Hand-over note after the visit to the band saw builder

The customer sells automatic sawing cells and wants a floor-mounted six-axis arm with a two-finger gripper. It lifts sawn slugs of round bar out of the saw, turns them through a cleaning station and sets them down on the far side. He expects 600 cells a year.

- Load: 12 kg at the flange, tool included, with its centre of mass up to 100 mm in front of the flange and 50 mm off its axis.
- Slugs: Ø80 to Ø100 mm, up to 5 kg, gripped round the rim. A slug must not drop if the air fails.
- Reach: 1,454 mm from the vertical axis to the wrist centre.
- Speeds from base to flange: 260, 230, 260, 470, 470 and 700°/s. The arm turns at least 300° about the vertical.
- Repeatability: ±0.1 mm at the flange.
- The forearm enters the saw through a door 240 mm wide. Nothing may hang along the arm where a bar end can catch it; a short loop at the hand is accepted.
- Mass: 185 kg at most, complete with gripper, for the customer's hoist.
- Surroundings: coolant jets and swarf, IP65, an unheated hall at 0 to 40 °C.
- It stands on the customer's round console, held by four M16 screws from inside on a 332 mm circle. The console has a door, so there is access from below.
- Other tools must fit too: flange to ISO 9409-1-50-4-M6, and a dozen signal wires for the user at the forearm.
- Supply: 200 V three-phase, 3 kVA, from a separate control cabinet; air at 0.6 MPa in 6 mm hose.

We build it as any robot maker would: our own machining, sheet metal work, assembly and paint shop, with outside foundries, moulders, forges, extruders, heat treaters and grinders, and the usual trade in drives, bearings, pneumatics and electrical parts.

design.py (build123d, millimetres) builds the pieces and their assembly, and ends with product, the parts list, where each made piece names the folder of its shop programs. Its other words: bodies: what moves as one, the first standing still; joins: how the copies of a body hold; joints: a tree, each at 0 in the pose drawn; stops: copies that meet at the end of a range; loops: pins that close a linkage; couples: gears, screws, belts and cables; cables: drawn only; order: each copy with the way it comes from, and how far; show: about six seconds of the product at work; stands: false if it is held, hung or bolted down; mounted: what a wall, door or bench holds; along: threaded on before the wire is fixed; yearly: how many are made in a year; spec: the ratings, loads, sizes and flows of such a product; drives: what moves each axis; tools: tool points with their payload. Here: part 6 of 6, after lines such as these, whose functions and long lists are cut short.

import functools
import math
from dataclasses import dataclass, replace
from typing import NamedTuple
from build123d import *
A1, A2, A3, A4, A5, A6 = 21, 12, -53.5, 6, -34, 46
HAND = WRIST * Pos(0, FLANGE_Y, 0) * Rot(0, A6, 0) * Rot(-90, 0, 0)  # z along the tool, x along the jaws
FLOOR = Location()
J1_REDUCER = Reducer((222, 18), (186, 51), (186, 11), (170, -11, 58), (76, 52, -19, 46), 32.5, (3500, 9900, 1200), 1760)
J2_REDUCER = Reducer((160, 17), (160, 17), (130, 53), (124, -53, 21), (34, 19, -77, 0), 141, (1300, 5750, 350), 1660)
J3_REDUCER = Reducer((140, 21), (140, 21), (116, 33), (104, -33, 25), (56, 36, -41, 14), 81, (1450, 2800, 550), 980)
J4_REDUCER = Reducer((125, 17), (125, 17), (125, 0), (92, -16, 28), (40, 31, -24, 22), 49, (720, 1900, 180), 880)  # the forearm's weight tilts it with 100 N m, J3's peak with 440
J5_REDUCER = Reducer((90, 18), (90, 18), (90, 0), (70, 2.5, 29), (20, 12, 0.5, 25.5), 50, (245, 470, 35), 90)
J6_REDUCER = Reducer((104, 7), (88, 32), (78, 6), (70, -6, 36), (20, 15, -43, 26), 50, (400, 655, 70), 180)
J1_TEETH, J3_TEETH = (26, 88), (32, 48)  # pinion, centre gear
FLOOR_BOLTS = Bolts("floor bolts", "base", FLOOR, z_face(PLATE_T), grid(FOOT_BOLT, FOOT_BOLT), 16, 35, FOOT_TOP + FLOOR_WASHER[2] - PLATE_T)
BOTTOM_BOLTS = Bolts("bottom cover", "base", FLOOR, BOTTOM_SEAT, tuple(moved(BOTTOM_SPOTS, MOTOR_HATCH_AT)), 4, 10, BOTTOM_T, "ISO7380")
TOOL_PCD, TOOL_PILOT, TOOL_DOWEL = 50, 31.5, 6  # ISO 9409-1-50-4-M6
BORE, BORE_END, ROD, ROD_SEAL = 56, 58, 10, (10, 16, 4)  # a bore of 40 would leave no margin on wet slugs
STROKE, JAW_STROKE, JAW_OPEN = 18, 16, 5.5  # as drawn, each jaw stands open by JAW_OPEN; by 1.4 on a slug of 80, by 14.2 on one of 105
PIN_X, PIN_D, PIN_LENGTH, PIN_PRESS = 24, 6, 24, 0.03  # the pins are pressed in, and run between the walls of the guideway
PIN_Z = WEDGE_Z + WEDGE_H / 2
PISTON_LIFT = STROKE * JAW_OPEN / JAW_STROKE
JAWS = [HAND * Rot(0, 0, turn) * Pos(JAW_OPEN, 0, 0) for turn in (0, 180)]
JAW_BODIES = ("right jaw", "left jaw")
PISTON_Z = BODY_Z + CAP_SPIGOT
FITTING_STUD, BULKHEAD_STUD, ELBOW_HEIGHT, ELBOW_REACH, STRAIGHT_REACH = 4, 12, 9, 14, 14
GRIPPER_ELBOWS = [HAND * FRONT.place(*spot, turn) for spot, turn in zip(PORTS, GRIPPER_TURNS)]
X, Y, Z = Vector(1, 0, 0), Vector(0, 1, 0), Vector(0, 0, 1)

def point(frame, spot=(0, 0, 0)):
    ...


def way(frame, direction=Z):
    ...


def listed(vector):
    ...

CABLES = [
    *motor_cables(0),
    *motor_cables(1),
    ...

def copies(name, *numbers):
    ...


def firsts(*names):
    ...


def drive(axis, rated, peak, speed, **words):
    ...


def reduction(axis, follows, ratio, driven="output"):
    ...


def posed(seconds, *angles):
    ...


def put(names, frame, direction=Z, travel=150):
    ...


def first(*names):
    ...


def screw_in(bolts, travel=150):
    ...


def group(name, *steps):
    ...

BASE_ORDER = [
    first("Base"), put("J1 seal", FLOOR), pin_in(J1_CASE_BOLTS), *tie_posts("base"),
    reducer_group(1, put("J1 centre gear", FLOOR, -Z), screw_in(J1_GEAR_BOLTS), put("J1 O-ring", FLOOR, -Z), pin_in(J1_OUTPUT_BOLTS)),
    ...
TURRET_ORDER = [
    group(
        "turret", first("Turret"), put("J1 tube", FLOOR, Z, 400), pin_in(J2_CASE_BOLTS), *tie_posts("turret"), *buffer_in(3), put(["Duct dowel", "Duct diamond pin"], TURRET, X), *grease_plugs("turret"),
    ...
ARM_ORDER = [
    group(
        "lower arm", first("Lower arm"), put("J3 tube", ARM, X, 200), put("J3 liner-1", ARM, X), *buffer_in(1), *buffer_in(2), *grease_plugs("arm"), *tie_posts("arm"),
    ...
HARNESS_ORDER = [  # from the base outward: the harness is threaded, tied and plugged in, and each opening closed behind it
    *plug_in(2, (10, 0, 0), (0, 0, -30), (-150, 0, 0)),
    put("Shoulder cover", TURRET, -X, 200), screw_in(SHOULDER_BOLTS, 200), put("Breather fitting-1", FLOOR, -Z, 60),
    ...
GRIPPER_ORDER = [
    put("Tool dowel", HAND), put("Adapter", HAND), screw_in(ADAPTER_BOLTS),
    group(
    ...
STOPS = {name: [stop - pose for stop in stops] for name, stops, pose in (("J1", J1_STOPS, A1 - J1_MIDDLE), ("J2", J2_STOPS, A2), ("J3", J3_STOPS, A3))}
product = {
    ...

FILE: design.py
    "loops": [
        {"between": [body, "piston"], "type": "slot", "at": listed(point(jaw, (PIN_X - JAW_OPEN, 0, PIN_Z + PISTON_LIFT))), "axis": listed(way(HAND, Y)), "along": listed(way(jaw, (-JAW_STROKE, 0, STROKE)))}
        for body, jaw in zip(JAW_BODIES, JAWS)],
    "stops": [
        *({"joint": name, "at": at, "between": firsts(buffer, lug)}
          for name, buffer, lugs in (("J1", "Buffer-3", ("Base", "Base")), ("J2", "Buffer-1", ("Turret", "Turret")), ("J3", "Buffer-2", ("Elbow housing", "Stop dog")))
          for at, lug in zip(STOPS[name], lugs)),
        {"joint": "grip", "at": -PISTON_LIFT, "between": firsts("Piston", "Gripper cap")},
        {"joint": "grip", "at": STROKE - PISTON_LIFT, "between": firsts("Piston", "Gripper body")}],
    "couples": [
        reduction(1, "J1 input", -J1_REDUCER.ratio),
        {"follows": "J1 rotor", "drive": "J1 input", "ratio": -J1_TEETH[1] / J1_TEETH[0], "between": firsts("J1 pinion", "J1 centre gear")},
        reduction(2, "J2 rotor", J2_REDUCER.ratio),
        reduction(3, "J3 input", J3_REDUCER.ratio),
        {"follows": "J3 rotor", "drive": "J3 input", "ratio": -J3_TEETH[1] / J3_TEETH[0], "between": firsts("J3 pinion", "J3 centre gear")},
        reduction(4, "J4 input", -J4_REDUCER.ratio),
        {"follows": "J4 rotor", "drive": "J4 input", "between": firsts("Pulley 20", "Pulley 30"), "belt": "J4 belt-1"},
        reduction(5, "J5 input", J5_REDUCER.ratio + 1, "case"),
        {"follows": "J5 rotor", "drive": "J5 input", "between": firsts("Pulley 16-1", "Pulley 24"), "belt": "J5 belt-1"},
        reduction(6, "J6 input", -J6_REDUCER.ratio),
        {"follows": "mitre shaft", "drive": "J6 input", "ratio": -1, "between": firsts("Shaft mitre gear", "Reducer mitre gear")},
        # this belt crosses the bend axis, so the J6 motor must also turn once with each turn of J5
        {"follows": "J6 rotor", "drive": "mitre shaft", "between": copies("Pulley 16", 2, 3), "belt": "J6 belt-1"}],
    # Rated: the motor's torque through its gearing at 80 % (J1 to J3) or 70 % (wrist); J4's, and the peaks, are what the controller allows for the reducers' sake.
    # At top speed the motors run at 4770, 5410, 5270, 5760, 5990 and 5830 rpm. The gripper's 1431 N at 0.6 MPa leave 360 N on each pad.
    "drives": [
        drive(1, 420, 1200, 260), drive(2, 538, 1030, 230), drive(3, 232, 590, 260), drive(4, 51, 127, 470), drive(5, 33, 73, 470), drive(6, 22, 56, 700, **{"with": "J5"}),
        {"joint": "grip", "by": firsts("Gripper body", "Piston"), "rated": 1290, "peak": 1410, "speed": 60, "brake": False}],
    "tools": [{"on": "Tool flange-1", "at": listed(point(HAND)), "payload_kg": 12}],
    # Supply, all from the controller's cabinet to the connector plate:
    #   six servo drives, 200 V three-phase, 3 kVA in all, through the power connector (16 A contacts, two a phase for J1 and J2); the cabinet has the fuses, and its stop circuit cuts the drives and drops the brakes
    #   J1 and J2: 8 A rated, 24 A peak, 4 x 1.5 mm2 (8 mm cables), 28 A plugs; J3: 4 A, 12 A peak; J4: 2.4 A, 7 A peak; J5 and J6: 1.5 A, 4.5 A peak, all 4 x 0.75 mm2 (5 mm cables); 14 A plugs, and 9 A ones on the leads of J5 and J6
    #   brakes: 24 V, 3 A in all, from six brake outputs, on a pair in each motor's power cable
    #   protective earth: on its stud in the connector plate, and by the fourth core to each motor's frame and the casting that it is bolted to; the lower arm, which has no motor, has a wire of its own
    #   encoders: 5 V, 0.6 A in all, and serial data, through the signal connector and a 4 mm cable each; 3.6 V, 0.3 mA from the battery board keeps their counts
    #   user cable: 14 wires, 24 V, 1 A, to the socket under the forearm: from its plug one lead goes to the valve (one output), one to the sensor box (supply, and two inputs for the jaw sensors)
    #   air: 0.6 MPa in two 6 mm lines, supply and exhaust, from the connector plate to the valve, and two hoses on to the gripper, which shuts when the valve is off and is kept shut by its check valve when the air fails
    "cables": CABLES,
    # The J4 belt hangs on its large pulley while the motor goes in, and is laid on and tensioned through its window, before the harness is threaded.
    # The bend shaft's end screw is driven through the cartridge's bore, before the J6 tube crosses it.
    "order": [
        first("Console plate"), put(["Base dowel", "Base diamond pin"], FLOOR), group("base", *BASE_ORDER), put("@base", FLOOR),
        put(copies("Floor washer", 1, 2, 3, 4), FLOOR, Z, 300), screw_in(FLOOR_BOLTS, 300), *TURRET_ORDER, *ARM_ORDER, *HARNESS_ORDER,
        put("Bottom cover", FLOOR, -Z), screw_in(BOTTOM_BOLTS), *GRIPPER_ORDER],
    "show": [
        posed(1, 0, -25, 45, 0, -20, 0),
        posed(1.8, 175, -25, 45, 90, -20, -140),
        posed(1.2, 175, -55, 50, -A4, -9.5, -A6),
        posed(0.4, 175, -55, 50, -A4, -9.5, -A6, STROKE - PISTON_LIFT),
        posed(0.4, 175, -55, 50, -A4, -9.5, -A6),
        posed(1.8, 0, 0, 0, 0, 0, 0)],
    "stands": False,
    "mounted": ["Console plate-1"],
    "spec": {
        "grams": 166300,  # the arm's 150 kg, with the console's plate, the valve and the gripper
        "volts": 200, "watts": 3000,
        "mates": [["Tool flange-1", f"PCD {TOOL_PCD}"]],
        "work": [{"drive": "grip", "by": "fluid", "out": "right jaw", "travel": JAW_STROKE, "newtons": 360, "rated": 1431}],
        "flows": [
            {"of": "air", "bar": 6, "in": listed(point(fitting, (ELBOW_REACH - 2, 0, ELBOW_HEIGHT))), "out": listed(point(HAND, (0, BORE / 2 - 6, z))), "bore": 2}
            for fitting, z in zip(GRIPPER_ELBOWS, (PISTON_Z + PISTON_LIFT / 2, BORE_END - 3))],  # behind the piston, and in front of it
        "loads": [{"in": "Gripper body-1", "bar": 6}]},
}
